Hello,

We build robot joints and positioning tables. Backlash in our present gearheads shows up as marks on our customers' work. Please design an inline strain wave gearhead, 100 to 1, to sit between our servo motors and the load. We need 800 a year. It is a premium product: accuracy comes before price.

It must give 50 N m at 30 rpm with the motor at 3,000 rpm, and 100 N m at peak. The motor may reach 7,300 rpm. The output shaft carries 1,268 N sideways at the middle of its length and 870 N along its axis, either way. Lost motion at the output must stay under 30 seconds of arc. We expect 20,000 hours without regreasing, in splash water (IP64), with the body at up to 90 °C.

The machine has an 80 mm register and four M8 threads on a 100 mm circle. Bolts go in from the motor side. Our pulleys need a 22 h7 shaft, 36 mm long, with a 6 mm key to DIN 6885 and an M6 thread in its end. The motors have a 70 mm pilot, four M5 holes on a 90 mm circle and a 19 mm shaft up to 40 mm long. They bring their own brakes and encoders, and our drives can limit their torque.

The gearhead must fit a space 100 mm square, reach no more than 150 mm behind the machine's face and weigh at most 3.5 kg.

The maker is a precision machining shop. It can grind only round shapes, and there is no money for casting tools.

Regards

# The design

## What the axis asks of the gear

- **Power:** 50 N m at 30 rpm is 157 W. I estimate 0.7 N m at the motor, or 220 W, so about 63 W becomes heat. The 90 °C body is a real load case.
- **Peak:** 100 N m / 100 = 1 N m. The customer's drive must be limited to that, because a blocked output would otherwise overload the gear.
- **Side load:** it acts 48.5 mm ahead of the output bearing's middle, so the bearing takes 1,268 N × 48.5 mm = 61 N m.
- **Bending:** the gear flexes twice per motor turn. Over 20,000 hours at 3,000 rpm that is 7.2 thousand million times.

## Choices that set the layout

| Question | Taken | Weighed against it | Why that loses |
|---|---|---|---|
| Gear size | 60 mm pitch circle, ring 82 mm outside | 80 mm | With the same metal round the teeth, the ring reaches about 102 mm, over the 100 mm space |
| Flexible gear | Cup, bolted to the shaft inside its own diameter | Hat with an outward flange | The flange and its screws would turn outside the 61 mm cup, where the 79 mm neck leaves 9 mm a side for them and the housing's wall together |
| Output support | One double-row 60° bearing, 28 mm wide | Two 40° bearings, 30 × 62 × 16 | 32 mm wide, yet their contact lines meet the axis 55 mm apart, against 94 mm |
| Cam drive | Floating cam with an Oldham ring | Cam fixed to the shaft | Every runout of motor and bearing would be forced into the mesh |
| Input support | One bearing, plus the clamped motor shaft | Two bearings | With the motor's own bearings the shaft would be overconstrained, and longer |

## Two teeth a turn

The cup has 200 teeth and the ring 202, so each input turn sets the cup back by two: 100 to 1, reversed. Module 0.3 gives the 60 mm pitch circle.

The cam lifts the cup by 0.32 mm over the balls. The balls sit 26 mm from the diaphragm, the mouth 31 mm and the teeth's inner end 21 mm, so the lift there is 0.38 and 0.26 mm. Straight teeth would bind at the mouth, so the cup's teeth are hobbed on a taper. They engage 0.36 to 0.48 mm deep at the lobes and stand at least 0.16 mm clear midway between them.

A shifted 20° involute comes off a standard hob; curved flanks would need a special one. The cam's oval cannot be ground here. Cams are therefore milled, graded by long axis in steps of 0.004 mm, and paired with measured splines.

## A thin cup under 100 N m

Wall and diaphragm are 0.35 mm, so that the mouth can go oval. The diaphragm is weakest where the boss fillet ends, at 21.5 mm radius: 100 N m / (2π × 21.5² × 0.35 mm³) = 98 MPa in shear. Bending there is an estimated 150 MPa, still to be tested.

Eight M5 screws hold the cup to the shaft. At 9 N m each pulls about 10 kN, so friction carries 8 × 10 kN × 0.15 × 14 mm = 168 N m. Eight M4 screws hold the ring: 8 × 3.5 kN × 0.15 × 36 mm = 150 N m. Dowels only clock the pieces; pilots centre them.

## Holding the shaft in hot aluminium

From 20 to 90 °C the aluminium seat outgrows the 62 mm bearing by 62 × 70 × 12 × 10⁻⁶ = 0.052 mm. Boring may leave the seat 0.008 mm wide, and 0.013 mm is allowed for an undersize bearing: 0.052 + 0.008 + 0.013 = 0.073 mm. The seat is therefore bored 0.075 mm under size. At 0.055 mm the widest seat would open by 0.005 mm, or more on an undersize bearing, and the shaft would then tilt more under load.

The tightest seat is 0.086 mm under size. For fitting, the housing is warmed to 120 °C, which widens it by 62 × 100 × 24 × 10⁻⁶ = 0.149 mm. Once cold, it narrows the bearing's raceway by an estimated 0.024 mm and raises the preload to about 7 kN, from 2 kN as sold. A shim and a retaining ring hold the bearing axially.

The shaft's highest bending stress is in its 25 mm length just ahead of the lock nut's thread: 1,268 N × 29.5 mm / 1,534 mm³ = 24 MPa. At peak the key presses on the pulley with 9.1 kN / (28 × 2.2 mm) = 148 MPa.

## Turning the cam without pushing it

The cam is free by 0.2 mm to each side and 0.2 mm along the axis. The bronze Oldham ring has 0.03 mm play in each pair of slots, at 13.5 mm radius: 2 × 0.03 / 13.5 / 100 rad = 9 seconds of arc at the output. With every flank at its ±0.01 mm limit the play is 0.07 mm, or 21 seconds.

A split collar closes the hollow input shaft onto the motor's. Its M5 screw pulls 8.9 kN at 8 N m; even a plain two-sided nip gives 2 × 0.15 × 8.9 kN × 9.5 mm = 25 N m, against 1 N m.

## Grease in, water out

A nitrile lip seal runs on the output shaft. The input seal's lip sees 11.5 m/s at 7,300 rpm, so it is FKM on a hardened, ground track. An O-ring closes the housing split. Four housing screws pass inside it and need sealing washers. Plugs and adapter faces take sealant. There are no cables or hoses.

## What is cut from what

At 800 a year, with no casting tools, everything is cut from stock.

| Piece | Material | Process | What this asks of the shape |
|---|---|---|---|
| Main and rear housing | aluminium 6061-T6 | turned, drilled, anodised; the main one also milled | seats bored in one set-up |
| Motor adapter | aluminium 6061-T6 | milled from plate, anodised | both pilots bored in one set-up |
| Circular spline | ductile iron | turned from tube, broached, pilot ground | straight teeth, open at both ends |
| Flexspline | 42CrMo4, bought at 38 HRC | turned, ground, hobbed, tumbled in shot | round as machined |
| Output shaft | 42CrMo4 | turned, milled, ground, nickel plated | grinding run-outs |
| Input shaft | 42CrMo4 | turned, slotted, hardened at the seal, ground | track and journal ground in one holding |
| Clamp collar | 42CrMo4 | turned, slit, blackened | balance holes |
| Cam | C45 | turned, milled | stands on a stub of its bar while milled |
| Lock nut, retainer | C45 | turned | clamping face cut true |
| Oldham ring, cam washer | phosphor bronze | turned; the ring also milled | plain faces |

Bearings, seals, retaining rings, shim, key, dowels, screws and plugs are bought.

## Meshing in plain view

1. Press the output bearing onto the shaft, tighten the lock nut, and fit the group into the warm housing from the rear.
2. Fit shim, retaining ring and output seal, then screw on the cup.
3. Squeeze the cup's mouth oval and enter the wave generator, the cam with its flexible bearing, already mounted on the input shaft.
4. Slide the circular spline along its dowel into mesh and screw it down.
5. Add the rear housing with its bearing and seal, then collar, adapter, plugs and key.

Before changing a motor, let the body cool and prop the load, which can fall once the motor's brake is off. To change a motor, open the plug in the adapter's top. Clamp the new shaft before tightening its flange, so that it finds the bearing's axis. The neck has a grease port.

## Against the brief

- **Ratio and interfaces:** met: 200 / 2 = 100 to 1; 80 mm register, four 9 mm holes for M8 on 100 mm; 22 h7 shaft, 36 mm long, with 6 mm key and M6; 70 mm pilot, four M5 on 90 mm, 19 mm bore for shafts up to 40 mm long. The output turns against the input.
- **Space:** met, 90 mm square against 100 and 130 mm behind the face against 150.
- **Mass:** estimated at 2.7 to 3.0 kg against 3.5 kg; to be weighed.
- **50 and 100 N m:** the screw joints of cup and ring hold 150 N m or more by calculation; the buyer must still say whether the pulley's material bears the key's 148 MPa; cup fatigue and wear are to be tested. Peak safety depends on the 1 N m drive limit. With the losses estimated at the rated load, that limit drives only 50 × 1 / 0.7 = 71 N m, so the gear is laid out to bear 100 N m, but a driven 100 N m is missed. Before release the limit must rise to about 100 × 0.7 / 50 = 1.4 N m, set by the losses measured at peak, but only once cup, teeth, key and screw joints are worked out and tested for a hundred times that limit, some 140 N m, which a blocked output could then see. The model still has the gear laid out for the 1 N m limit.
- **Side and axial load:** not shown yet. Bending is 24 MPa, but peak torque adds 100 N m / 2,091 mm³ = 48 MPa of shear in the 22 mm end. Fatigue at its keyway and the bearing's life have to be worked out; bearing stiffness is to be tested.
- **Lost motion:** the coupling takes up to 21 of the 30 seconds. The rest depends on cam pairing and on the gear's twist, which is still to be worked out; to be tested.
- **90 °C:** at nominal sizes the seat grips the bearing by 0.023 mm, and the widest seat on an undersize bearing by 0.075 − 0.073 = 0.002 mm. Roughness flattened in the fit can use that up, so the worst case is open: the loss must be worked out, and the seat bored tighter or to closer limits to cover it. The price is the higher preload in a cold housing: friction, bearing life and the lock nut's hold on the split inner ring at 7 kN still have to be worked out and tested. Nor is it certain that the body stays within 90 °C: its 0.045 m² sheds about 0.045 × 10 × 70 = 32 W to still air at 20 °C, of 63 W. What the machine's face can carry off must be settled with the buyer.
- **7,300 rpm, 20,000 hours, IP64:** to be tested, once the lives of the flexible bearing and of the grease at 90 °C are worked out. IP64 needs the motor fitted.
- **Price:** not costed.

The gear can be driven backward, so holding a load needs the motor's brake. A replacement cam must be graded to its splines.

design.py (build123d, millimetres) builds the pieces and their assembly, and ends with product, the parts list, where each made piece names the folder of its shop programs. Its other words: bodies: what moves as one, the first standing still; joins: how the copies of a body hold; joints: a tree, each at 0 in the pose drawn; holds_by: the pair that keeps a setting, or hand, or load; couples: gears, screws, belts and cables; order: each copy with the way it comes from, and how far; show: about six seconds of the product at work; stands: false if it is held, hung or bolted down; mounted: what a wall, door or bench holds; bends: pressed aside as the other moves; part_of: the larger machine; carries: the load of its use; yearly: how many are made in a year; spec: the ratings, loads, sizes and flows of such a product; tolerances: datums, sizes and fits that matter, by piece. Part 1 of 2:

FILE: design.py
"""Inline strain wave servo gearhead, 90 mm frame, 100 to 1.

Every piece is built about its own Z axis, with +Z toward the output shaft's tip. A name that ends in _AT is a station along
the gearhead's axis, measured from the mounting face.
"""
import math

from build123d import *


# Shop standards
BREAK = 0.3  # broken edges
LEAD = 0.5  # lead-in chamfers
UNDERCUT_W, UNDERCUT = 2, 0.3  # run-out for the wheel at a ground shoulder
SLIP = 0.02  # play of a pilot, off the inner piece
CLOSE = 0.01  # the same on the pilots that centre cup, ring and motor
RUNNING = 0.03  # play of a sliding fit
TIGHT = 0.01  # a bearing journal's excess, m5
KEY_GRIP = 0.02  # a shaft's keyway is this much narrower than its key, P9
DRILL_POINT = 140
PITCH = {4: 0.7, 5: 0.8, 6: 1, 8: 1.25}
CLEARANCE = {4: 4.5, 5: 5.5}
COUNTERBORE = {4: 7.5, 5: 9}
CAP_SCREW = {4: (7, 3), 5: (8.5, 4)}  # ISO 4762: head, socket
DOWEL_D = 4  # m6
DOWEL_PRESS = 3.98  # reamer for the hole that holds a dowel
DOWEL_FREE = 4.2  # drill for the holes that go over it: a dowel only clocks a piece, and the pilot alone centres it

# Outside
FRAME = 90
FRAME_CORNER = 5
FLANGE_T = 13
PILOT_D, PILOT_L = 80, 2  # h7
MOUNT_CIRCLE, MOUNT_HOLE = 100, 9  # four M8 bolts
NECK_D, NECK_END_AT = 79, -49
BAND_D, BAND_START_AT = 89.5, -53
SPLIT_AT = -73.5
RELIEF_D, RELIEF_L = 10, 25  # room for the spanner at each mounting bolt
RELIEF_DEPTH = 3
RELIEF_REAR_R, RELIEF_FRONT_R = 1, 2.5  # ball mills round the relief's ends
GREASE_PLUG, GREASE_PLUG_AT = 5, -42.5
GREASE_PLUG_L, GREASE_THREAD_L = 5, 6.5  # the thread ends in the wall, so that the plug cannot reach the cup
PLUG_SINK = 0.2
REAR_D, REAR_END_AT, REAR_CHAMFER = 89, -98, 0.8
WAIST_D, WAIST_L = 72, 3
WAIST_SEAM = 0.4  # width and depth of the seam at the waist's root
ADAPTER_L = 29
MOTOR_CIRCLE, MOTOR_SCREW = 90, 5  # the 80 mm flange of servo motors of 400 to 750 W
SHAFT_D, SHAFT_L, TIP_AT = 22, 36, 43.5  # h7
SHOULDER_ANGLE = 30
KEY_B, KEY_L, KEY_CORNER, KEY_DEPTH, KEY_FROM_TIP = 6, 30, 1, 3.5, 0.8  # section and keyway to DIN 6885

# Gearing: 200 / (202 - 200) = 100 to 1, reversed
MODULE = 0.3
FLEX_TEETH, RING_TEETH = 200, 202
RATIO = FLEX_TEETH / (RING_TEETH - FLEX_TEETH)
PRESSURE_ANGLE = 20
LIFT = 0.32  # the cam lifts the cup this far at each lobe, over the balls
TOOTH_L = 10  # centred on the balls
# The lifted cup is a cone, which rises 0.26 at the teeth's inner end and 0.38 at its mouth. The teeth taper the other way and
# are slightly crowned, so that they meet the ring's straight teeth without play, within 0.001, along their whole face.
INNER_SHIFT, FLEX_SHIFT, MOUTH_SHIFT = 3.19, 3, 2.74  # at the inner end, over the balls and at the mouth
RING_SHIFT = 3.07
FLEX_TIP_D, RING_TIP_D, RING_ROOT_D = 62.25, 62.05, 63.15  # the teeth engage 0.42 deep over the balls, 1.4 modules
RING_KNEE_D, TIP_RELIEF = 62.3, 0.08  # the ring's flanks curve away from the knee, so that tips pass 0.04 apart or more
OVERCUT = 0.04  # the flanks run out past the turned tips

# Bought bearings and seals: bore, outside, width
OUT_BEARING_D, OUT_BEARING_OD, OUT_BEARING_W = 30, 62, 28  # ZKLN 3062; the lock nut closes its split inner ring to its preload
IN_BEARING_D, IN_BEARING_OD, IN_BEARING_W = 25, 42, 9  # 6905
WAVE_BEARING_D, WAVE_BEARING_OD, WAVE_BEARING_W = 45, 60, 9  # 3E809
WAVE_BALLS, WAVE_BALL_D, WAVE_GROOVE = 23, 5.5, 0.1
WAVE_CAGE_W, WAVE_CAGE_T, WAVE_CAGE_SIDE = 2.4, 1.5, 2  # a polymer ring behind the balls
OUT_BALLS = dict(rows=(-7, 7 - OUT_BEARING_W), ball_d=6.35)
IN_BALLS = dict(rows=(-IN_BEARING_W / 2,), ball_d=4.8)
OUT_BALL_COUNT, IN_BALL_COUNT = 20, 14  # in a row
SEAL_D, SEAL_OD, SEAL_W, SEAL_AT = 25, 40, 5, 1.5  # at the output
IN_SEAL_D, IN_SEAL_OD, IN_SEAL_W, IN_SEAL_AT = 30, 47, 7, -82.5  # DIN 3760, between the grease and the input bearing
SEAL_LEAD_L, SEAL_LEAD_ANGLE = 1, 20
O_RING_CORD, O_RING_RECESS_D, O_RING_RECESS_L = 2, 87, 1.4  # squeezed 20 %
SCREW_SEAL_D, SCREW_SEAL_OD, SCREW_SEAL_T = 4.5, 7, 1  # under the housing screws, which pass inside the O-ring
SCREW_SEAL_WEB, SCREW_SEAL_LIP = 5.4, 0.12  # inside of its steel ring; its free lip stands out on each side

# Retaining rings and shim
OUT_CLIP = dict(groove=65, slot=2.15, t=2, lug=7.3, back=5.5)  # DIN 472 62 x 2
IN_CLIP = dict(groove=23.9, slot=1.3, t=1.2, lug=4.4, back=3)  # DIN 471 25 x 1.2
BORE_CLIP = dict(groove=44.5, slot=1.85, t=1.75, lug=5.9, back=4.1)  # DIN 472 42 x 1.75
COLLAR_CLIP = dict(groove=22, slot=1.3, t=1.2, lug=4.3, back=2.9)  # DIN 471 23 x 1.2; it keeps the slack collar under the access hole
OUT_SHIM_D, OUT_SHIM_T = 50, 0.5  # DIN 988, picked in steps of 0.05 to leave the output bearing no end play

# Inside the main housing; the seats of bearing and circular spline are bored in one set-up
WEB_BORE, WEB_T = 38, 1  # the seal's shoulder
OUT_BEARING_AT = -9
OUT_SHOULDER_D = 54  # the housing touches the outer ring only
SHRINK = 0.075  # the seat is this much under the bearing, as the aluminium grows away from it in work; the housing is warmed to 120 C to take it
OUT_SEAT_LIMITS = [-0.011, 0.008]  # IT6; the widest seat still grips a bearing 0.013 under size at 90 C
GUIDE_D, GUIDE_LEAD_L, GUIDE_END_AT = 62.4, 0.8, -46  # it leads the bearing past circlip groove and grease port
CHAMBER_D = 64

# Output shaft, lock nut, flexspline and retainer
END_THREAD, END_THREAD_L = 6, 16
NUT_PITCH, THREAD_LEAD = 1, 0.7  # M30 x 1
NUT_FLATS, NUT_T, NUT_BEVEL = 36, 4.5, 2
NUT_RELIEF_D, NUT_OVERRUN = 28.5, 0.5  # the shaft's thread runs on past both faces of the nut
HUB_D, HUB_AT = 40, -46.5
HUB_PILOT_D, HUB_PILOT_L, CENTRE_D = 16, 6.5, 4  # ground with the journal; it centres cup and retainer
HUB_CIRCLE, HUB_SCREWS, HUB_SCREW_D, HUB_SCREW_L = 28, 8, 5, 12  # they carry 170 N m by friction
HUB_DOWEL_CIRCLE, HUB_DOWEL_L, HUB_DOWEL_IN = 32, 10, 5  # between two screws, captive under the retainer
HUB_DOWEL_ANGLE = 90 + 180 / HUB_SCREWS
CUP_L, CUP_WALL, CUP_CORNER, CUP_LEAD = 33.5, 0.35, 2, 0.2
CUP_RELIEF = 0.1  # behind the ground seat of the wave bearing
BOSS_T, DIAPHRAGM, BOSS_FILLET = 2.5, 0.35, 1.5
TOOTH_RAMP = 2
RETAINER_D, RETAINER_T, RETAINER_EDGE = 39, 4.5, 1

# Circular spline
RING_D, RING_W, RING_AT, TOOTH_LEAD = 82, 15, -66, 0.4
RING_CIRCLE, RING_HOLES, RING_SCREW_D, RING_SCREW_L = 72, 12, 4, 25
RING_DOWEL_L, RING_DOWEL_IN, RING_DOWEL_ANGLE = 30, 9, 90
RING_ANGLES = [360 / RING_HOLES * (k + 0.5) for k in range(RING_HOLES)]
CORNER_ANGLES = [45, 135, 225, 315]  # the four long housing screws lie behind the adapter's corners
SHORT_ANGLES = [a for a in RING_ANGLES if a not in CORNER_ANGLES]

# Rear housing and adapter
SEAM = 0.2  # the rear housing seats on the circular spline, and the O-ring closes this gap
HOUSING_SCREW_L, HOUSING_HEAD_SINK = 35, 8
HEAD_POCKET_D, HEAD_POCKET_L = 8, 4.5  # over the heads of the spline screws
GREASE_ROOM_D, GREASE_ROOM_L = 58, 1
IN_BEARING_AT, IN_SHOULDER_D = -93, 38  # its circlips leave end play for the motor shaft's growth
ADAPTER_BORE, SPIGOT_L = 50, 6  # H7, bored with the motor's pilot; it sits on the rear housing's spigot
ADAPTER_CIRCLE, ADAPTER_SCREWS, ADAPTER_SCREW_D, ADAPTER_SCREW_L, ADAPTER_GRIP = 61, 4, 4, 25, 17
ADAPTER_DOWEL_L, ADAPTER_DOWEL_IN, ADAPTER_DOWEL_ANGLE = 12, 7, 202.5
MOTOR_PILOT_D, MOTOR_PILOT_L = 70, 4  # H7, for the 80 mm servo flange
MOTOR_THREAD_L = 12
ACCESS_PLUG, ACCESS_PLUG_L, ACCESS_DEPTH = 8, 8, 30  # the way to the clamp screw

# Wave generator: the cam floats on the input shaft's nose and finds its own centre in the mesh, driven by an Oldham ring
NOSE_D, FLOAT, END_FLOAT = 12, 0.2, 0.2  # the cam's freedom to each side, and along the axis
CAM_FLANGE_D, CAM_FLANGE_T, CAM_WEB, CAM_RECESS_D = 47, 1.5, 4, 35
OLDHAM_D, OLDHAM_BORE, OLDHAM_T = 34, 22, 2.5
TONGUE_W, TONGUE_H = 6, 2.5  # a pair on each face, crossed; their play is 9 seconds of arc at the output
FLANK_TOLERANCE = 0.01  # plus or minus, on each flank of the tongues and their slots
SLOT_CIRCLE, SLOT_L, SLOT_CORNER = 27, 12, 2.5
SLOT_DEPTH, SLOT_OVERRUN = 2.8, 0.5  # in the shaft's flange; past the cam's web
DRIVE_FLANGE_T = 4.5
WASHER_T, WASHER_RECESS_L = 3, 1  # it seats on the nose, and keeps cam and wave bearing without clamping them
CAM_SCREW_D, CAM_SCREW_L = 5, 10

# Input shaft and collar
TRACK_LEAD_L = 3.7  # the cone that opens the seal's lip
MOTOR_SHAFT_D, MOTOR_BORE_L = 19, 35  # H7, for a motor shaft up to 40 long
CLAMP_HUB_D, SLIT_W, SLIT_L, INPUT_END_AT = 23, 1.5, 19.5, -124
CLAMP_AT, CLAMP_W, CLAMP_D = -107, 14, 44
CLAMP_SCREW_D, CLAMP_SCREW_L, CLAMP_OFFSET, CLAMP_SEAT = 5, 16, 16, 5.5
BALANCE_HOLE_D, BALANCE_CIRCLE, BALANCE_ANGLES = 5, 34, (156, 198, 240)  # they balance the slit and the screw's seat

# Stations that follow
OUT_BEARING_END_AT = OUT_BEARING_AT - OUT_BEARING_W
OUT_SHIM_AT = OUT_BEARING_END_AT - OUT_SHIM_T
OUT_GROOVE_AT = OUT_SHIM_AT - OUT_CLIP["t"]  # the circlip bears on this flank of its groove
WEB_AT = SEAL_AT - SEAL_W
THREAD_AT, THREAD_END_AT = OUT_BEARING_AT + NUT_T + NUT_OVERRUN, OUT_BEARING_AT - NUT_OVERRUN
RETAINER_AT = HUB_AT - BOSS_T
RING_END_AT = RING_AT - RING_W
CAM_AT = HUB_AT - CUP_L + (TOOTH_L + WAVE_BEARING_W) / 2
CAM_L = WAVE_BEARING_W + CAM_FLANGE_T
OLDHAM_AT = CAM_AT - CAM_WEB
DRIVE_FLANGE_AT = OLDHAM_AT - OLDHAM_T
WASHER_AT = CAM_AT + END_FLOAT
INPUT_AT = WASHER_AT + WASHER_RECESS_L
IN_BEARING_END_AT = IN_BEARING_AT - IN_BEARING_W
IN_GROOVE_AT = IN_BEARING_END_AT - IN_CLIP["slot"]
COLLAR_GROOVE_AT = CLAMP_AT - CLAMP_W - COLLAR_CLIP["slot"]
CLAMP_MIDDLE_AT = CLAMP_AT - CLAMP_W / 2
KEY_AT = TIP_AT - KEY_FROM_TIP - KEY_L / 2
MOTOR_FACE_AT = REAR_END_AT - WAIST_L - ADAPTER_L
RELIEF_CENTRE = NECK_D / 2 - RELIEF_DEPTH + RELIEF_D / 2
FLANGE_DIAGONAL = math.ceil((FRAME - 2 * FRAME_CORNER) * math.sqrt(2) + 2 * FRAME_CORNER)


def thread_length(d, engaged):
    """A thread runs two pitches past its screw's tip."""
    return engaged + 2 * PITCH[d]


RING_THREAD_L = thread_length(RING_SCREW_D, RING_SCREW_L - RING_W)
HUB_THREAD_L = thread_length(HUB_SCREW_D, HUB_SCREW_L - RETAINER_T - BOSS_T)
ADAPTER_THREAD_L = thread_length(ADAPTER_SCREW_D, ADAPTER_SCREW_L - ADAPTER_GRIP)
CAM_THREAD_L = thread_length(CAM_SCREW_D, CAM_SCREW_L - WASHER_T + WASHER_RECESS_L)
ACCESS_THREAD_L = thread_length(ACCESS_PLUG, ACCESS_PLUG_L)

# Turned contours, from the output end to the motor end: (diameter, z), with a chamfer or a "round" at that corner
MAIN_OUTSIDE = [
    (PILOT_D - SLIP, PILOT_L, BREAK), (PILOT_D - SLIP, 0), (FLANGE_DIAGONAL, 0), (FLANGE_DIAGONAL, -FLANGE_T), (NECK_D, -FLANGE_T),
    (NECK_D, NECK_END_AT), (BAND_D, BAND_START_AT), (BAND_D, SPLIT_AT, BREAK),
]
SEAL_FLARE = 2 * math.tan(math.radians(SEAL_LEAD_ANGLE))  # of a seal's lead-in, across for each millimetre along
OUT_SEAT_D = OUT_BEARING_OD - SHRINK
MAIN_BORE = [
    (SEAL_OD + SEAL_LEAD_L * SEAL_FLARE, PILOT_L), (SEAL_OD, PILOT_L - SEAL_LEAD_L), (SEAL_OD, WEB_AT), (WEB_BORE, WEB_AT),
    (WEB_BORE, WEB_AT - WEB_T), (OUT_SHOULDER_D, WEB_AT - WEB_T), (OUT_SHOULDER_D, OUT_BEARING_AT), (OUT_SEAT_D, OUT_BEARING_AT),
    (OUT_SEAT_D, OUT_BEARING_END_AT + GUIDE_LEAD_L), (GUIDE_D, OUT_BEARING_END_AT), (GUIDE_D, GUIDE_END_AT + GUIDE_LEAD_L),
    (CHAMBER_D, GUIDE_END_AT), (CHAMBER_D, RING_AT, BREAK), (RING_D, RING_AT), (RING_D, SPLIT_AT + O_RING_RECESS_L, BREAK),
    (O_RING_RECESS_D, SPLIT_AT + O_RING_RECESS_L), (O_RING_RECESS_D, SPLIT_AT),
]
REAR_AT = SPLIT_AT - SEAM
REAR_L = REAR_AT - REAR_END_AT
REAR_FLOOR = RING_END_AT - REAR_AT
GREASE_FLOOR, SEAL_FLOOR = REAR_FLOOR - GREASE_ROOM_L, IN_SEAL_AT - IN_SEAL_W - REAR_AT
REAR_OUTSIDE = [(REAR_D, 0, BREAK), (REAR_D, -REAR_L, REAR_CHAMFER), (ADAPTER_BORE - CLOSE, -REAR_L), (ADAPTER_BORE - CLOSE, -REAR_L - SPIGOT_L, LEAD)]
REAR_BORE = [
    (RING_D, 0, BREAK), (RING_D, REAR_FLOOR), (GREASE_ROOM_D, REAR_FLOOR), (GREASE_ROOM_D, GREASE_FLOOR),
    (IN_SEAL_OD + SEAL_LEAD_L * SEAL_FLARE, GREASE_FLOOR), (IN_SEAL_OD, GREASE_FLOOR - SEAL_LEAD_L), (IN_SEAL_OD, SEAL_FLOOR),
    (IN_BEARING_OD, SEAL_FLOOR, LEAD), (IN_BEARING_OD, IN_BEARING_END_AT - REAR_AT), (IN_SHOULDER_D, IN_BEARING_END_AT - REAR_AT),
    (IN_SHOULDER_D, -REAR_L - SPIGOT_L),
]
SHOULDER_L = (SEAL_D - SHAFT_D) / 2 / math.tan(math.radians(SHOULDER_ANGLE))
SHAFT_OUTSIDE = [
    (SHAFT_D - SLIP, TIP_AT, BREAK), (SHAFT_D - SLIP, TIP_AT - SHAFT_L), (SEAL_D, TIP_AT - SHAFT_L - SHOULDER_L), (SEAL_D, THREAD_AT),
    (OUT_BEARING_D, THREAD_AT, THREAD_LEAD), (OUT_BEARING_D, THREAD_END_AT), (OUT_BEARING_D + TIGHT, THREAD_END_AT),
    (OUT_BEARING_D + TIGHT, OUT_BEARING_END_AT), (HUB_D, OUT_BEARING_END_AT, BREAK), (HUB_D, HUB_AT, BREAK),
    (HUB_PILOT_D - CLOSE, HUB_AT), (HUB_PILOT_D - CLOSE, HUB_AT - HUB_PILOT_L, LEAD),
]
SHAFT_CENTRE = [(0, TIP_AT), (0, HUB_AT - HUB_PILOT_L + CENTRE_D / 2), (CENTRE_D, HUB_AT - HUB_PILOT_L)]
NUT_OUTSIDE = [(HUB_D, NUT_T, NUT_BEVEL), (HUB_D, 0, BREAK)]
NUT_BORE = [(OUT_BEARING_D, NUT_T), (OUT_BEARING_D, 0)]
WALL_BORE = WAVE_BEARING_OD + 2 * CUP_RELIEF
CUP_D = WALL_BORE + 2 * CUP_WALL
CUP_OUTSIDE = [
    (HUB_D, 0, BREAK), (HUB_D, DIAPHRAGM - BOSS_T, BOSS_FILLET, "round"), (CUP_D, DIAPHRAGM - BOSS_T, CUP_CORNER + CUP_WALL, "round"),
    (CUP_D, TOOTH_L + TOOTH_RAMP - CUP_L), (FLEX_TIP_D, TOOTH_L - CUP_L), (FLEX_TIP_D, -CUP_L, BREAK),
]
CUP_BORE = [
    (HUB_PILOT_D, 0, LEAD), (HUB_PILOT_D, -BOSS_T, BREAK), (WALL_BORE, -BOSS_T, CUP_CORNER, "round"), (WALL_BORE, TOOTH_L + TOOTH_RAMP - CUP_L),
    (WAVE_BEARING_OD, TOOTH_L - CUP_L), (WAVE_BEARING_OD, -CUP_L, CUP_LEAD),
]
RETAINER_OUTSIDE = [(RETAINER_D, 0, RETAINER_EDGE, "round"), (RETAINER_D, -RETAINER_T, BREAK)]
RETAINER_BORE = [(HUB_PILOT_D + RUNNING, 0, LEAD), (HUB_PILOT_D + RUNNING, -RETAINER_T, BREAK)]
RING_OUTSIDE = [(RING_D - CLOSE, 0, LEAD), (RING_D - CLOSE, -RING_W, LEAD)]
RING_BORE = [(RING_TIP_D, 0, TOOTH_LEAD), (RING_TIP_D, -RING_W, TOOTH_LEAD)]
CAM_BORE = NOSE_D + 2 * FLOAT
CAM_OUTSIDE = [(CAM_FLANGE_D, 0), (CAM_FLANGE_D, -CAM_L, BREAK)]
CAM_INSIDE = [(CAM_BORE, 0), (CAM_BORE, -CAM_WEB, BREAK), (CAM_RECESS_D, -CAM_WEB), (CAM_RECESS_D, -CAM_L, LEAD)]
OLDHAM_OUTSIDE = [(OLDHAM_D, TONGUE_H, BREAK), (OLDHAM_D, -OLDHAM_T - TONGUE_H, BREAK)]
OLDHAM_INSIDE = [(OLDHAM_BORE, TONGUE_H, BREAK), (OLDHAM_BORE, -OLDHAM_T - TONGUE_H, BREAK)]
WASHER_OUTSIDE = [(CAM_FLANGE_D, WASHER_T, BREAK), (CAM_FLANGE_D, 0, BREAK)]
WASHER_BORE = [(CLEARANCE[CAM_SCREW_D], WASHER_T), (CLEARANCE[CAM_SCREW_D], WASHER_RECESS_L), (NOSE_D + RUNNING, WASHER_RECESS_L), (NOSE_D + RUNNING, 0, BREAK)]
INPUT_OUTSIDE = [
    (NOSE_D, INPUT_AT, BREAK), (NOSE_D, DRIVE_FLANGE_AT), (OLDHAM_D, DRIVE_FLANGE_AT, BREAK), (OLDHAM_D, DRIVE_FLANGE_AT - DRIVE_FLANGE_T, BREAK),
    (IN_SEAL_D, DRIVE_FLANGE_AT - DRIVE_FLANGE_T), (IN_SEAL_D, IN_BEARING_AT + TRACK_LEAD_L), (IN_SEAL_D - TRACK_LEAD_L * SEAL_FLARE, IN_BEARING_AT),
    (IN_BEARING_D + TIGHT, IN_BEARING_AT), (IN_BEARING_D + TIGHT, CLAMP_AT, BREAK), (CLAMP_HUB_D - SLIP, CLAMP_AT), (CLAMP_HUB_D - SLIP, INPUT_END_AT, BREAK),
]
INPUT_BORE = [(0, INPUT_AT), (0, INPUT_END_AT + MOTOR_BORE_L), (MOTOR_SHAFT_D, INPUT_END_AT + MOTOR_BORE_L), (MOTOR_SHAFT_D, INPUT_END_AT, BREAK)]
CLAMP_OUTSIDE = [(CLAMP_D, CLAMP_W / 2, LEAD), (CLAMP_D, -CLAMP_W / 2, LEAD)]
CLAMP_BORE = [(CLAMP_HUB_D, CLAMP_W / 2, BREAK), (CLAMP_HUB_D, -CLAMP_W / 2, BREAK)]

FROM_BELOW = (Align.CENTER, Align.CENTER, Align.MIN)
FROM_ABOVE = (Align.CENTER, Align.CENTER, Align.MAX)


def with_edges(corners):
    """A contour with its square corners chamfered or rounded: each point as radius + z j, with the centre of the arc that reaches it."""
    points, path = [complex(d / 2, z) for d, z, *_ in corners], []
    for k, (here, (_, _, *edge)) in enumerate(zip(points, corners)):
        if edge:
            back, on = (edge[0] * (p - here) / abs(p - here) for p in (points[k - 1], points[(k + 1) % len(points)]))
            path += [(here + back, None), (here + on, here + back + on if "round" in edge else None)]
        else:
            path.append((here, None))
    return path


def half_section(outside, bore):
    """The sketch between an outside and a bore contour."""
    path = with_edges([*outside, *reversed(bore)])
    with BuildSketch(Plane.XZ) as section:
        with BuildLine():
            for (start, _), (end, centre) in zip(path, path[1:] + path[:1]):
                if centre is None:
                    Line((start.real, start.imag), (end.real, end.imag))
                else:
                    middle = centre + (start + end - 2 * centre) / math.sqrt(2)
                    ThreePointArc(*[(p.real, p.imag) for p in (start, middle, end)])
        make_face()
    return section.sketch


def on_circle(circle_d, angles):
    return [(circle_d / 2 * math.cos(math.radians(a)), circle_d / 2 * math.sin(math.radians(a))) for a in angles]


def evenly(count):
    return [360 * k / count for k in range(count)]


def face(z, toward):
    """Places features on the face at z that looks toward the "output" or the "motor"; their own +Z leaves the metal."""
    return lambda points: [Location((x, y, z), (0 if toward == "output" else 180, 0, 0)) for x, y in points]


def point_length(d):
    return d / 2 / math.tan(math.radians(DRILL_POINT / 2))


def drilled_depth(d, length):
    """The full-size depth of the tap drill under a thread."""
    return length + 1.5 * PITCH[d] + 0.1


def blind_hole(d, length, drill_d, drilled):
    """A chamfered hole of d by length at the mouth of a deeper drilled one, down from z = 0."""
    with BuildPart() as hole:
        with BuildSketch(Plane.XZ):
            step = [(drill_d / 2, -length), (d / 2, -length)] if drill_d < d else []
            Polygon((0, 0), (0, -drilled - point_length(drill_d)), (drill_d / 2, -drilled), *step, (d / 2, -BREAK), (d / 2 + BREAK, 0), align=None)
        revolve(axis=Axis.Z)
    return hole.part


def tapped_hole(d, length, drilled=None):
    return blind_hole(d, length, round(d - PITCH[d], 1), drilled or drilled_depth(d, length))


def dowel_hole(depth):
    """Reamed a little deeper than the pin goes."""
    return blind_hole(DOWEL_PRESS, depth + 0.5, DOWEL_D - 0.2, depth + 1.2)


def free_hole(depth):
    """Goes over a dowel that stands out by depth."""
    return blind_hole(DOWEL_FREE, depth + 0.5, DOWEL_FREE, depth + 0.5)


def ring_section(d_in, d_out, z, width):
    with BuildSketch(Plane.XZ) as section:
        with Locations((d_in / 2, z)):
            Rectangle((d_out - d_in) / 2, width, align=Align.MIN)
    return section.sketch


def half_tooth(teeth, shift, d):
    """Half the angle of an involute tooth at diameter d, in degrees."""
    a = math.radians(PRESSURE_ANGLE)
    b = math.acos(MODULE * teeth * math.cos(a) / d)
    return math.degrees((math.pi / 2 + 2 * shift * math.tan(a)) / teeth + math.tan(a) - a - math.tan(b) + b)


def flex_shift(from_mouth):
    """The shift of the flexspline's teeth along their face."""
    end = MOUTH_SHIFT if from_mouth < TOOTH_L / 2 else INNER_SHIFT
    return FLEX_SHIFT + (end - FLEX_SHIFT) * abs(2 * from_mouth / TOOTH_L - 1)


def flex_space(from_mouth):
    """The section of one space between the flexspline's teeth, about +X."""
    shift = flex_shift(from_mouth)
    root, tip = MODULE * (FLEX_TEETH + 2 * shift - 2.5), FLEX_TIP_D + OVERCUT
    with BuildSketch(Plane.XY.offset(from_mouth - CUP_L)) as space:
        with BuildLine():
            flanks = [[on_circle(d, [side * (180 / FLEX_TEETH - half_tooth(FLEX_TEETH, shift, d))])[0] for d in (root, (root + tip) / 2, tip)] for side in (-1, 1)]
            for flank in flanks:
                ThreePointArc(*flank)
            for end in (0, -1):
                Line(flanks[0][end], flanks[1][end])
        make_face()
    return space.sketch


def ring_half_space(d):
    """Half the angle of a space in the circular spline at diameter d: an involute, relieved by a parabola from the knee to the tip."""
    relief = TIP_RELIEF * (max(RING_KNEE_D - d, 0) / (RING_KNEE_D - RING_TIP_D)) ** 2
    return half_tooth(RING_TEETH, RING_SHIFT, d) + math.degrees(2 * relief / d)


def ring_flanks():
    """Five points on each flank of the circular spline, in turn round its opening; a space lies at the top and at the bottom."""
    diameters = [RING_TIP_D - OVERCUT, (RING_TIP_D + RING_KNEE_D) / 2, RING_KNEE_D, (RING_KNEE_D + RING_ROOT_D) / 2, RING_ROOT_D]
    return [[on_circle(d, [90 + a + side * ring_half_space(d)])[0] for d in diameters[::-side]] for a in evenly(RING_TEETH) for side in (-1, 1)]


def make_main_housing():
    with BuildPart() as housing:
        revolve(half_section(MAIN_OUTSIDE, MAIN_BORE), Axis.Z)
        revolve(ring_section(OUT_SHOULDER_D, OUT_CLIP["groove"], OUT_GROOVE_AT, OUT_CLIP["slot"]), Axis.Z, mode=Mode.SUBTRACT)
        with BuildSketch():
            Circle(FLANGE_DIAGONAL)
            RectangleRounded(FRAME, FRAME, FRAME_CORNER, mode=Mode.SUBTRACT)
        extrude(amount=-FLANGE_T, mode=Mode.SUBTRACT)
        with PolarLocations(MOUNT_CIRCLE / 2, 4, 45):
            Cylinder(MOUNT_HOLE / 2, FLANGE_T, align=FROM_ABOVE, mode=Mode.SUBTRACT)
        chamfer([e for e in housing.edges().filter_by(GeomType.CIRCLE) if math.isclose(e.radius, MOUNT_HOLE / 2)], LEAD)
        flange_faces = housing.faces().filter_by(Plane.XY).filter_by(lambda f: f.bounding_box().size.X > BAND_D + BREAK)
        chamfer([e for f in flange_faces for e in f.outer_wire().edges()], BREAK)
        relief = [(RELIEF_D, -FLANGE_T, RELIEF_FRONT_R, "round"), (RELIEF_D, -FLANGE_T - RELIEF_L, RELIEF_REAR_R, "round")]
        with BuildPart(mode=Mode.PRIVATE) as trough:
            revolve(half_section(relief, [(0, -FLANGE_T), (0, -FLANGE_T - RELIEF_L)]), Axis.Z)
        with PolarLocations(RELIEF_CENTRE, 4, 45):
            add(trough.part, mode=Mode.SUBTRACT)
        with Locations(Location((-NECK_D / 2, 0, GREASE_PLUG_AT), (0, -90, 0))):  # grease port
            add(tapped_hole(GREASE_PLUG, GREASE_THREAD_L, drilled=NECK_D / 4), mode=Mode.SUBTRACT)
        with Locations(*face(RING_AT, "motor")(on_circle(RING_CIRCLE, RING_ANGLES))):
            add(tapped_hole(RING_SCREW_D, RING_THREAD_L), mode=Mode.SUBTRACT)
        with Locations(*face(RING_AT, "motor")(on_circle(RING_CIRCLE, [RING_DOWEL_ANGLE]))):
            add(dowel_hole(RING_DOWEL_IN), mode=Mode.SUBTRACT)
    return housing.part


def make_rear_housing():
    with BuildPart() as housing:
        revolve(half_section(REAR_OUTSIDE, REAR_BORE), Axis.Z)
        revolve(ring_section(IN_SHOULDER_D, BORE_CLIP["groove"], IN_BEARING_AT - REAR_AT, BORE_CLIP["slot"]), Axis.Z, mode=Mode.SUBTRACT)
        with Locations(*face(-REAR_L, "motor")(on_circle(RING_CIRCLE, CORNER_ANGLES))):
            CounterBoreHole(CLEARANCE[RING_SCREW_D] / 2, COUNTERBORE[RING_SCREW_D] / 2, HOUSING_HEAD_SINK)
        with Locations(*face(-REAR_L, "motor")(on_circle(ADAPTER_CIRCLE, evenly(ADAPTER_SCREWS)))):
            add(tapped_hole(ADAPTER_SCREW_D, ADAPTER_THREAD_L), mode=Mode.SUBTRACT)
        with Locations(*face(-REAR_L, "motor")(on_circle(ADAPTER_CIRCLE, [ADAPTER_DOWEL_ANGLE]))):
            add(dowel_hole(ADAPTER_DOWEL_IN), mode=Mode.SUBTRACT)
        with Locations(*face(REAR_FLOOR, "output")(on_circle(RING_CIRCLE, [RING_DOWEL_ANGLE]))):
            add(free_hole(RING_DOWEL_L - RING_DOWEL_IN - RING_W), mode=Mode.SUBTRACT)
        with Locations(*face(REAR_FLOOR, "output")(on_circle(RING_CIRCLE, SHORT_ANGLES))):
            Cylinder(HEAD_POCKET_D / 2, HEAD_POCKET_L, align=FROM_ABOVE, mode=Mode.SUBTRACT)
    return housing.part


def make_motor_adapter():
    back = -WAIST_L - ADAPTER_L
    with BuildPart() as adapter:
        with BuildSketch(Plane.XY.offset(back)):
            RectangleRounded(FRAME, FRAME, FRAME_CORNER)
        extrude(amount=ADAPTER_L)
        chamfer(adapter.edges().filter_by(Plane.XY), BREAK)
        Cylinder(WAIST_D / 2, WAIST_L, align=FROM_ABOVE)
        revolve(ring_section(WAIST_D - 2 * WAIST_SEAM, WAIST_D, -WAIST_L, WAIST_SEAM), Axis.Z, mode=Mode.SUBTRACT)
        room = [(ADAPTER_BORE + 2 * LEAD, 0), (ADAPTER_BORE, -LEAD), (ADAPTER_BORE, back + MOTOR_PILOT_L), (MOTOR_PILOT_D, back + MOTOR_PILOT_L),
                (MOTOR_PILOT_D, back + LEAD), (MOTOR_PILOT_D + 2 * LEAD, back)]
        revolve(half_section(room, [(0, 0), (0, back)]), Axis.Z, mode=Mode.SUBTRACT)
        with Locations(*face(back, "motor")(on_circle(MOTOR_CIRCLE, CORNER_ANGLES))):
            add(tapped_hole(MOTOR_SCREW, MOTOR_THREAD_L, drilled=ADAPTER_L + 1), mode=Mode.SUBTRACT)
        with Locations(*face(-WAIST_L, "output")(on_circle(MOTOR_CIRCLE, CORNER_ANGLES))):
            Cone(0, MOTOR_SCREW / 2, MOTOR_SCREW / 2, align=FROM_ABOVE, mode=Mode.SUBTRACT)
        with Locations(*face(back, "motor")(on_circle(ADAPTER_CIRCLE, evenly(ADAPTER_SCREWS)))):
            CounterBoreHole(CLEARANCE[ADAPTER_SCREW_D] / 2, COUNTERBORE[ADAPTER_SCREW_D] / 2, -back - ADAPTER_GRIP)
        with Locations(*face(0, "output")(on_circle(ADAPTER_CIRCLE, [ADAPTER_DOWEL_ANGLE]))):
            add(free_hole(ADAPTER_DOWEL_L - ADAPTER_DOWEL_IN), mode=Mode.SUBTRACT)
        with Locations(Location((CLAMP_OFFSET, FRAME / 2, CLAMP_MIDDLE_AT - REAR_END_AT), (-90, 0, 0))):
            add(tapped_hole(ACCESS_PLUG, ACCESS_THREAD_L, drilled=ACCESS_DEPTH), mode=Mode.SUBTRACT)
    return adapter.part


def make_output_shaft():
    with BuildPart() as shaft:
        revolve(half_section(SHAFT_OUTSIDE, SHAFT_CENTRE), Axis.Z)
        revolve(ring_section(NUT_RELIEF_D, HUB_D, THREAD_END_AT - UNDERCUT_W, UNDERCUT_W), Axis.Z, mode=Mode.SUBTRACT)
        revolve(ring_section(OUT_BEARING_D - 2 * UNDERCUT, HUB_D, OUT_BEARING_END_AT, UNDERCUT_W), Axis.Z, mode=Mode.SUBTRACT)
        with BuildSketch(Plane.XZ.offset(KEY_DEPTH - SHAFT_D / 2)):
            with Locations((0, KEY_AT)):
                RectangleRounded(KEY_B - KEY_GRIP, KEY_L, KEY_CORNER)
        extrude(amount=-KEY_B, mode=Mode.SUBTRACT)
        with Locations((0, 0, TIP_AT)):
            add(tapped_hole(END_THREAD, END_THREAD_L), mode=Mode.SUBTRACT)
        with Locations(*face(HUB_AT, "motor")(on_circle(HUB_CIRCLE, evenly(HUB_SCREWS)))):
            add(tapped_hole(HUB_SCREW_D, HUB_THREAD_L), mode=Mode.SUBTRACT)
        with Locations(*face(HUB_AT, "motor")(on_circle(HUB_DOWEL_CIRCLE, [HUB_DOWEL_ANGLE]))):
            add(dowel_hole(HUB_DOWEL_IN), mode=Mode.SUBTRACT)
    return shaft.part


def make_lock_nut():
    with BuildPart() as nut:
        revolve(half_section(NUT_OUTSIDE, NUT_BORE), Axis.Z)
        with BuildSketch():
            RegularPolygon(NUT_FLATS / 2, 6, major_radius=False)
        extrude(amount=NUT_T, mode=Mode.INTERSECT)
    return nut.part


def make_flexspline():
    """The cup is round as machined. In the gearhead the wave generator springs its mouth oval by LIFT: into full mesh at the
    two lobes, and clear of the ring's teeth between them."""
    with BuildPart() as cup:
        revolve(half_section(CUP_OUTSIDE, CUP_BORE), Axis.Z)
        with Locations(*on_circle(HUB_CIRCLE, evenly(HUB_SCREWS))):
            Hole(CLEARANCE[HUB_SCREW_D] / 2)
        with Locations(*on_circle(HUB_DOWEL_CIRCLE, [HUB_DOWEL_ANGLE])):
            Hole(DOWEL_FREE / 2)
        with BuildPart(mode=Mode.PRIVATE) as space:
            loft([flex_space(from_mouth) for from_mouth in (0, TOOTH_L / 2, TOOTH_L + TOOTH_RAMP)], ruled=True)
        with PolarLocations(0, FLEX_TEETH, 180 / FLEX_TEETH):
            add(space.part, mode=Mode.SUBTRACT)
    return cup.part


def make_circular_spline():
    with BuildPart() as ring:
        revolve(half_section(RING_OUTSIDE, RING_BORE), Axis.Z)
        with Locations(*on_circle(RING_CIRCLE, RING_ANGLES)):
            Hole(CLEARANCE[RING_SCREW_D] / 2)
        with Locations(*on_circle(RING_CIRCLE, [RING_DOWEL_ANGLE])):
            Hole(DOWEL_FREE / 2)
        flanks = ring_flanks()
        with BuildSketch():
            with BuildLine():
                add([edge for flank, following in zip(flanks, flanks[1:] + flanks[:1]) for edge in (
                    Edge.make_three_point_arc(*flank[:3]), Edge.make_three_point_arc(*flank[2:]), Edge.make_line(flank[-1], following[0]))])
            make_face()
        extrude(amount=-RING_W, mode=Mode.SUBTRACT)
    return ring.part


def make_retainer():
    with BuildPart() as retainer:
        revolve(half_section(RETAINER_OUTSIDE, RETAINER_BORE), Axis.Z)
        with Locations(*on_circle(HUB_CIRCLE, evenly(HUB_SCREWS))):
            Hole(CLEARANCE[HUB_SCREW_D] / 2)
        with Locations(*on_circle(HUB_DOWEL_CIRCLE, [HUB_DOWEL_ANGLE])):
            add(free_hole(HUB_DOWEL_L - HUB_DOWEL_IN - BOSS_T), mode=Mode.SUBTRACT)
    return retainer.part


def oval(d):
    """Half axes of a ring of diameter d once it has the cam's shape; the lobes lie on X."""
    return d / 2 + LIFT, d / 2 - LIFT


def make_wave_generator_cam():
    with BuildPart() as cam:
        revolve(half_section(CAM_OUTSIDE, CAM_INSIDE), Axis.Z)
        with BuildSketch():  # the oval seat is finish-milled and graded, not profile-ground
            Circle(CAM_FLANGE_D)
            Ellipse(*oval(WAVE_BEARING_D + TIGHT), mode=Mode.SUBTRACT)
        extrude(amount=-WAVE_BEARING_W, mode=Mode.SUBTRACT)
        chamfer(cam.faces().sort_by(Axis.Z)[-1].outer_wire().edges(), BREAK)
        with BuildSketch():  # the slots lie on the short axis, where the rim carries no load
            with PolarLocations(SLOT_CIRCLE / 2, 2, 90):
                RectangleRounded(SLOT_L, TONGUE_W, SLOT_CORNER)
        extrude(amount=-CAM_WEB - SLOT_OVERRUN, mode=Mode.SUBTRACT)
    return cam.part


def make_oldham_ring():
    """Its tongues on X drive the cam, and those on Y are driven by the input shaft."""
    with BuildPart() as ring:
        revolve(half_section(OLDHAM_OUTSIDE, OLDHAM_INSIDE), Axis.Z)
        for plane, turn in ((Plane.XY, 0), (-Plane.XY.offset(-OLDHAM_T), 90)):
            with BuildSketch(plane):
                Circle(OLDHAM_D)
                Rectangle(2 * OLDHAM_D, TONGUE_W - RUNNING, rotation=turn, mode=Mode.SUBTRACT)
            extrude(amount=TONGUE_H, mode=Mode.SUBTRACT)
    return ring.part


def make_cam_washer():
    with BuildPart() as washer:
        revolve(half_section(WASHER_OUTSIDE, WASHER_BORE), Axis.Z)
    return washer.part


def make_input_shaft():
    with BuildPart() as shaft:
        revolve(half_section(INPUT_OUTSIDE, INPUT_BORE), Axis.Z)
        for clip, station in ((IN_CLIP, IN_GROOVE_AT), (COLLAR_CLIP, COLLAR_GROOVE_AT)):
            revolve(ring_section(clip["groove"], OLDHAM_D, station, clip["slot"]), Axis.Z, mode=Mode.SUBTRACT)
        revolve(ring_section(IN_BEARING_D - 2 * UNDERCUT, OLDHAM_D, IN_BEARING_AT - UNDERCUT_W, UNDERCUT_W), Axis.Z, mode=Mode.SUBTRACT)
        with BuildSketch(Plane.XY.offset(DRIVE_FLANGE_AT)):
            with PolarLocations(SLOT_CIRCLE / 2, 2, 90):
                RectangleRounded(SLOT_L, TONGUE_W, SLOT_CORNER)
        extrude(amount=-SLOT_DEPTH, mode=Mode.SUBTRACT)
        with Locations((0, 0, INPUT_AT)):
            add(tapped_hole(CAM_SCREW_D, CAM_THREAD_L), mode=Mode.SUBTRACT)
        with Locations((0, 0, INPUT_END_AT)):  # two crossed slits leave four jaws
            Box(OLDHAM_D, SLIT_W, SLIT_L, align=FROM_BELOW, mode=Mode.SUBTRACT)
            Box(SLIT_W, OLDHAM_D, SLIT_L, align=FROM_BELOW, mode=Mode.SUBTRACT)
    return shaft.part


def make_clamp_collar():
    with BuildPart() as collar:
        revolve(half_section(CLAMP_OUTSIDE, CLAMP_BORE), Axis.Z)
        Box(CLAMP_D, SLIT_W, CLAMP_W, align=(Align.MIN, Align.CENTER, Align.CENTER), mode=Mode.SUBTRACT)
        with Locations(Location((CLAMP_OFFSET, 0, 0), (-90, 0, 0))):
            Cylinder(CLAMP_SCREW_D / 2, CLAMP_D, mode=Mode.SUBTRACT)
            Cylinder(CLEARANCE[CLAMP_SCREW_D] / 2, CLAMP_D, align=FROM_BELOW, mode=Mode.SUBTRACT)
        with BuildSketch(Plane.XZ.offset(-CLAMP_SEAT)):  # seat of the screw's head, open to the rim
            SlotCenterPoint((CLAMP_D / 2, 0), (CLAMP_OFFSET, 0), COUNTERBORE[CLAMP_SCREW_D])
        extrude(amount=-CLAMP_D, mode=Mode.SUBTRACT)
        with Locations(*on_circle(BALANCE_CIRCLE, BALANCE_ANGLES)):
            Hole(BALANCE_HOLE_D / 2)
    return collar.part


# Bought parts
def bearing_inner(d, od, width, rows, ball_d, count):
    """Inner ring with its balls and cages, down from z = 0."""
    pitch_d = (d + od) / 2
    with BuildPart() as ring:
        land = pitch_d - 0.65 * ball_d
        revolve(half_section([(land, 0), (land, -width)], [(d, 0, LEAD), (d, -width, LEAD)]), Axis.Z)
        for z in rows:
            revolve(ring_section(pitch_d - 0.2 * ball_d, pitch_d + 0.2 * ball_d, z - 0.15 * ball_d, 0.3 * ball_d), Axis.Z)
            with Locations((0, 0, z)):
                with PolarLocations(pitch_d / 2, count, 90):
                    Sphere(ball_d / 2)
    return ring.part


def bearing_outer(d, od, width, rows, ball_d):
    """Outer ring with its raceways and both seals, down from z = 0."""
    pitch_d = (d + od) / 2
    with BuildPart() as ring:
        land = pitch_d + 0.65 * ball_d
        revolve(half_section([(od, 0, LEAD), (od, -width, LEAD)], [(land, 0), (land, -width)]), Axis.Z)
        with Locations(*[(0, 0, z) for z in rows]):
            Torus(pitch_d / 2, ball_d / 2 + SLIP, mode=Mode.SUBTRACT)
        for z in (-1.3, 0.4 - width):
            revolve(ring_section(pitch_d - 0.65 * ball_d + 0.06, land, z, 0.9), Axis.Z)
    return ring.part


def make_output_bearing_inner():
    return bearing_inner(OUT_BEARING_D, OUT_BEARING_OD, OUT_BEARING_W, count=OUT_BALL_COUNT, **OUT_BALLS)


def make_output_bearing_outer():
    return bearing_outer(OUT_BEARING_D, OUT_BEARING_OD, OUT_BEARING_W, **OUT_BALLS)


def make_input_bearing_inner():
    return bearing_inner(IN_BEARING_D, IN_BEARING_OD, IN_BEARING_W, count=IN_BALL_COUNT, **IN_BALLS)


def make_input_bearing_outer():
    return bearing_outer(IN_BEARING_D, IN_BEARING_OD, IN_BEARING_W, **IN_BALLS)


def make_wave_bearing():
    """The flexible bearing in the oval shape that the cam gives it. This shape turns with the cam, while the outer ring rolls
    on the balls and stays with the cup."""
    pitch_d, middle = (WAVE_BEARING_D + WAVE_BEARING_OD) / 2, -WAVE_BEARING_W / 2
    room = WAVE_BALL_D - 2 * WAVE_GROOVE
    with BuildPart() as bearing:
        with BuildSketch():
            Ellipse(*oval(WAVE_BEARING_OD))
            Ellipse(*oval(pitch_d + room), mode=Mode.SUBTRACT)
            Ellipse(*oval(pitch_d - room))
            Ellipse(*oval(WAVE_BEARING_D), mode=Mode.SUBTRACT)
        extrude(amount=-WAVE_BEARING_W)
        chamfer(bearing.edges().filter_by(GeomType.ELLIPSE).sort_by(SortBy.LENGTH)[-2:], LEAD)
        with BuildSketch(Plane.XY.offset(middle - WAVE_CAGE_SIDE)):
            Circle((pitch_d + WAVE_CAGE_W) / 2)
            Circle((pitch_d - WAVE_CAGE_W) / 2, mode=Mode.SUBTRACT)
        extrude(amount=-WAVE_CAGE_T)
        a, b = oval(pitch_d)
        with Locations(*[(a * x, b * y, middle) for x, y in on_circle(2, evenly(WAVE_BALLS))]):
            Sphere(WAVE_BALL_D / 2)
    return bearing.part


def lip_seal(d, od, w, dust):
    """With garter spring, and a dust lip on type AS; the air side lies on z = 0."""
    r, h = d / 2, (od - d) / 2
    case = [(0.93, 0), (1, 0.1), (1, 0.9), (0.93, 1), (0.76, 1), (0.72, 0.95), (0.72, 0.28)]
    lip = [(0.3, 0.28), (0.25, 0.42), (0.3, 0.56), (0.3, 0.76), (0.36, 0.8), (0.36, 0.88), (0.3, 0.95), (0.23, 0.95), (0, 0.72), (0.205, 0.28), (0.22, 0)]
    dust_lip = [(0.25, 0.02), (0.25, 0.2), (0, 0.1), (0, 0.04)]
    with BuildPart() as seal:
        with BuildSketch(Plane.XZ):
            with BuildLine():
                Polyline(*[(r + a * h, b * w) for a, b in case], *[(r + a * w, b * w) for a, b in lip], close=True)
            make_face()
            with Locations((r + 0.34 * w, 0.66 * w)):
                Circle(0.07 * w)
            if dust:
                with BuildLine():
                    Polyline(*[(r + a * w, b * w) for a, b in dust_lip], close=True)
                make_face()
        revolve(axis=Axis.Z)
    return seal.part

def make_shaft_seal():
    return lip_seal(SEAL_D, SEAL_OD, SEAL_W, dust=True)


def make_input_seal():
    return lip_seal(IN_SEAL_D, IN_SEAL_OD, IN_SEAL_W, dust=False)


def make_o_ring():
    with BuildPart() as ring:
        Torus((RING_D + O_RING_CORD) / 2, O_RING_CORD / 2)
    return ring.part


def make_screw_seal_ring():
    with BuildPart() as ring:
        revolve(ring_section(SCREW_SEAL_WEB, SCREW_SEAL_OD, 0, SCREW_SEAL_T), Axis.Z)
    return ring.part


def make_screw_seal_lip():
    inner, outer, t, proud = SCREW_SEAL_D / 2, SCREW_SEAL_WEB / 2, SCREW_SEAL_T, SCREW_SEAL_LIP
    crest = [inner + k * (outer - inner) for k in (0.25, 0.5)]
    with BuildPart() as lip:
        with BuildSketch(Plane.XZ):
            Polygon((inner, 0.3 * t), *[(r, -proud) for r in crest], (outer, 0), (outer, t), *[(r, t + proud) for r in crest[::-1]], (inner, 0.7 * t), align=None)
        revolve(axis=Axis.Z)
    return lip.part


def make_shaft_circlip(groove, slot, t, lug, back, gap=4.2, lug_w=4, hole=2):
    inner, across = groove / 2, (gap + lug_w) / 2
    with BuildPart() as ring:
        with BuildSketch() as flat:
            with Locations((0, 0.2 * back)):
                Circle(inner + 0.8 * back)
            with Locations((-across, -0.6 * inner), (across, -0.6 * inner)):
                Rectangle(lug_w, inner + lug, align=(Align.CENTER, Align.MAX))
            Circle(inner + lug, mode=Mode.INTERSECT)
            Circle(inner, mode=Mode.SUBTRACT)
            Rectangle(gap, inner + 2 * lug, align=(Align.CENTER, Align.MAX), mode=Mode.SUBTRACT)
            fillet(flat.vertices(), 0.15 * back)
            down = math.sqrt((inner + lug - hole) ** 2 - across**2)
            with Locations((-across, -down), (across, -down)):
                Circle(hole / 2, mode=Mode.SUBTRACT)
        extrude(amount=t)
    return ring.part


def make_bore_circlip(groove, slot, t, lug, back, gap=7.3, hole=2.5):
    outer, across = groove / 2, gap / 2 + hole
    reach = outer - lug + hole
    turn = math.asin(across / reach)
    with BuildPart() as ring:
        with BuildSketch() as flat:
            Circle(outer + back)
            with Locations((0, -0.2 * back)):
                Circle(outer - 0.8 * back, mode=Mode.SUBTRACT)
            with Locations(Location((0, 0, 0), (0, 0, math.degrees(turn)))):
                with Locations((-gap / 4, -outer)):
                    Rectangle(2 * hole + gap / 2, 2 * lug)
            mirror(about=Plane.YZ)
            Circle(outer, mode=Mode.INTERSECT)
            Rectangle(gap, 2 * outer, align=(Align.CENTER, Align.MAX), mode=Mode.SUBTRACT)
            fillet(flat.vertices(), 0.2 * back)
            with Locations(*[(side * across, -reach * math.cos(turn)) for side in (-1, 1)]):
                Circle(hole / 2, mode=Mode.SUBTRACT)
        extrude(amount=t)
    return ring.part


def make_shim(d, od, t):
    with BuildPart() as ring:
        Cylinder(od / 2, t, align=FROM_BELOW)
        Hole(d / 2 + 0.03)
    return ring.part


def make_output_key():
    with BuildPart() as key:
        with BuildSketch():
            RectangleRounded(KEY_B, KEY_L, KEY_CORNER)
        extrude(amount=KEY_B)
        chamfer(key.edges().filter_by(Plane.XY), BREAK)
    return key.part


def make_dowel(length):
    with BuildPart() as pin:
        Cylinder(DOWEL_D / 2, length, align=FROM_BELOW)
        chamfer(pin.edges().filter_by(GeomType.CIRCLE), 0.1 * DOWEL_D)
    return pin.part


def make_cap_screw(d, length):
    head, socket = CAP_SCREW[d]
    with BuildPart() as screw:
        Cylinder(head / 2, d, align=FROM_BELOW)
        chamfer(screw.edges().sort_by(Axis.Z)[-1], 0.1 * d)
        Cylinder(d / 2, length, align=FROM_ABOVE)
        chamfer(screw.edges().sort_by(Axis.Z)[0], 0.12 * d)
        with BuildSketch(Plane.XY.offset(d)):
            RegularPolygon(socket / 2, 6, major_radius=False)
        extrude(amount=-0.55 * d, mode=Mode.SUBTRACT)
    return screw.part


def make_set_screw(d, length):
    with BuildPart() as screw:
        Cylinder(d / 2, length, align=FROM_ABOVE)
        chamfer(screw.edges().sort_by(Axis.Z)[0], 0.6)
        with BuildSketch():
            RegularPolygon(d / 4, 6, major_radius=False, rotation=90)
        extrude(amount=-0.39 * length, mode=Mode.SUBTRACT)
    return screw.part


# The axis runs along +x, half a frame above the floor; a piece's +Y points up
AXIS_Z = FRAME / 2
GEARHEAD = Plane((0, 0, AXIS_Z), x_dir=(0, 1, 0), z_dir=(1, 0, 0)).location
FROM_MOTOR_SIDE, FROM_TOP, FROM_FRONT = Rot(180, 0, 0), Rot(-90, 0, 0), Rot(0, -90, 0)
QUARTER_TURN = Rot(0, 0, 90)


def at(station, x=0, y=0):
    return GEARHEAD * Pos(x, y, station)


def ring_of(station, circle_d, angles):
    """Places for screws and pins that go in from the motor side."""
    return [at(station, x, y) * FROM_MOTOR_SIDE for x, y in on_circle(circle_d, angles)]


if __name__ == "__main__":
    seal_ring, seal_lip = make_screw_seal_ring(), make_screw_seal_lip()
    housing_seats = ring_of(REAR_END_AT + HOUSING_HEAD_SINK, RING_CIRCLE, CORNER_ANGLES)
    retainer_screw = make_cap_screw(HUB_SCREW_D, HUB_SCREW_L)
    spline_screw = make_cap_screw(RING_SCREW_D, RING_SCREW_L)
    housing_screw = make_cap_screw(RING_SCREW_D, HOUSING_SCREW_L)
    adapter_screw = make_cap_screw(ADAPTER_SCREW_D, ADAPTER_SCREW_L)
    assembly = Compound(children=[
        at(0) * make_main_housing(),  # Main housing-1
        at(REAR_AT) * make_rear_housing(),  # Rear housing-1
        at(REAR_END_AT) * make_motor_adapter(),  # Motor adapter-1
        at(RING_AT) * make_circular_spline(),  # Circular spline-1
        at(0) * make_output_shaft(),  # Output shaft-1
        at(OUT_BEARING_AT) * make_lock_nut(),  # Lock nut-1
        at(HUB_AT) * make_flexspline(),  # Flexspline-1
        at(RETAINER_AT) * make_retainer(),  # Retainer-1
        at(0) * make_input_shaft(),  # Input shaft-1
        at(OLDHAM_AT) * make_oldham_ring(),  # Oldham ring-1
        at(CAM_AT) * QUARTER_TURN * make_wave_generator_cam(),  # Wave generator cam-1
        at(WASHER_AT) * make_cam_washer(),  # Cam washer-1
        at(CLAMP_MIDDLE_AT) * make_clamp_collar(),  # Clamp collar-1
        at(OUT_BEARING_AT) * make_output_bearing_inner(),  # Output bearing inner ring-1
        at(OUT_BEARING_AT) * make_output_bearing_outer(),  # Output bearing outer ring-1
        at(IN_BEARING_AT) * make_input_bearing_inner(),  # Input bearing inner ring-1
        at(IN_BEARING_AT) * make_input_bearing_outer(),  # Input bearing outer ring-1
        at(CAM_AT) * QUARTER_TURN * make_wave_bearing(),  # Wave bearing-1
        at(SEAL_AT) * FROM_MOTOR_SIDE * make_shaft_seal(),  # Shaft seal-1
        at(IN_SEAL_AT - IN_SEAL_W) * make_input_seal(),  # Input seal-1
        at((REAR_AT + SPLIT_AT + O_RING_RECESS_L) / 2) * make_o_ring(),  # Housing O-ring-1
        at(OUT_SHIM_AT) * make_shim(OUT_SHIM_D, OUT_BEARING_OD, OUT_SHIM_T),  # Output shim-1
        at(OUT_GROOVE_AT) * make_bore_circlip(**OUT_CLIP),  # Output circlip-1
        at(IN_BEARING_END_AT - IN_CLIP["t"]) * make_shaft_circlip(**IN_CLIP),  # Input circlip-1
        at(IN_BEARING_AT) * make_bore_circlip(**BORE_CLIP),  # Bore circlip-1
        at(COLLAR_GROOVE_AT) * make_shaft_circlip(**COLLAR_CLIP),  # Collar circlip-1
        at(KEY_AT, y=SHAFT_D / 2 - KEY_DEPTH) * FROM_TOP * make_output_key(),  # Output key-1
        *[p * make_dowel(HUB_DOWEL_L) for p in ring_of(HUB_AT + HUB_DOWEL_IN, HUB_DOWEL_CIRCLE, [HUB_DOWEL_ANGLE])],  # Hub dowel
        *[p * make_dowel(RING_DOWEL_L) for p in ring_of(RING_AT + RING_DOWEL_IN, RING_CIRCLE, [RING_DOWEL_ANGLE])],  # Housing dowel
        *[p * make_dowel(ADAPTER_DOWEL_L) for p in ring_of(REAR_END_AT + ADAPTER_DOWEL_IN, ADAPTER_CIRCLE, [ADAPTER_DOWEL_ANGLE])],  # Adapter dowel
        *[p * retainer_screw for p in ring_of(RETAINER_AT - RETAINER_T, HUB_CIRCLE, evenly(HUB_SCREWS))],  # Retainer screw
        *[p * spline_screw for p in ring_of(RING_END_AT, RING_CIRCLE, SHORT_ANGLES)],  # Spline screw
        *[p * seal_ring for p in housing_seats],  # Screw seal ring
        *[p * seal_lip for p in housing_seats],  # Screw seal lip
        *[p * Pos(Z=SCREW_SEAL_T) * housing_screw for p in housing_seats],  # Housing screw
        *[p * adapter_screw for p in ring_of(REAR_END_AT - ADAPTER_GRIP, ADAPTER_CIRCLE, evenly(ADAPTER_SCREWS))],  # Adapter screw
        at(WASHER_AT + WASHER_T) * make_cap_screw(CAM_SCREW_D, CAM_SCREW_L),  # Cam screw-1
        at(CLAMP_MIDDLE_AT, CLAMP_OFFSET, CLAMP_SEAT) * FROM_TOP * make_cap_screw(CLAMP_SCREW_D, CLAMP_SCREW_L),  # Clamp screw-1
        at(GREASE_PLUG_AT, x=PLUG_SINK - NECK_D / 2) * FROM_FRONT * make_set_screw(GREASE_PLUG, GREASE_PLUG_L),  # Grease plug-1
        at(CLAMP_MIDDLE_AT, CLAMP_OFFSET, FRAME / 2 - PLUG_SINK) * FROM_TOP * make_set_screw(ACCESS_PLUG, ACCESS_PLUG_L),  # Access plug-1
    ])


def copies(name, count):
    return [f"{name}-{k + 1}" for k in range(count)]


def made(folder, material, finish, **more):
    return {"folder": folder, "material": material, "finish": finish, **more}


def socket_screw(d, length):
    return {"bought": f"ISO4762 M{d}x{length}", "finish": "blackened steel"}


def ball_bearing(name, grams):
    return {"bought": name, "material": "bearing steel 100Cr6", "finish": "bright steel", "grams": grams}


def circlip(name, grams):
    return {"bought": name, "material": "spring steel", "finish": "blackened spring steel", "grams": grams, "flexible": True}


def nut_thread(male, start, end):
    return [{"male": male, "d": OUT_BEARING_D, "pitch": NUT_PITCH, "from": [0, 0, start], "to": [0, 0, end]}]


def flanks_held(width, z, angles):
    """Both flanks of the Oldham coupling's tongues or slots that lie at these angles."""
    points = [complex(SLOT_CIRCLE, side * width) / 2 * complex(x, y) for x, y in on_circle(2, angles) for side in (-1, 1)]
    return [{"at": [round(p.real, 3), round(p.imag, 3), z], "place": FLANK_TOLERANCE} for p in points]


ALUMINIUM, ALLOY_STEEL, CARBON_STEEL = "aluminium 6061-T6", "alloy steel 42CrMo4", "steel C45"
IRON, BRONZE = "ductile iron", "phosphor bronze"
# Its preload, about 2 kN as sold and 4 to 7 once fitted, holds the shaft's tilt to 0.3 mrad under the rated side load, and the cup within
# 0.01 of the axis
OUTPUT_BEARING = "double-row angular contact ball bearing ZKLN 3062-2RS, 30 x 62 x 28, 60 degrees, preloaded"
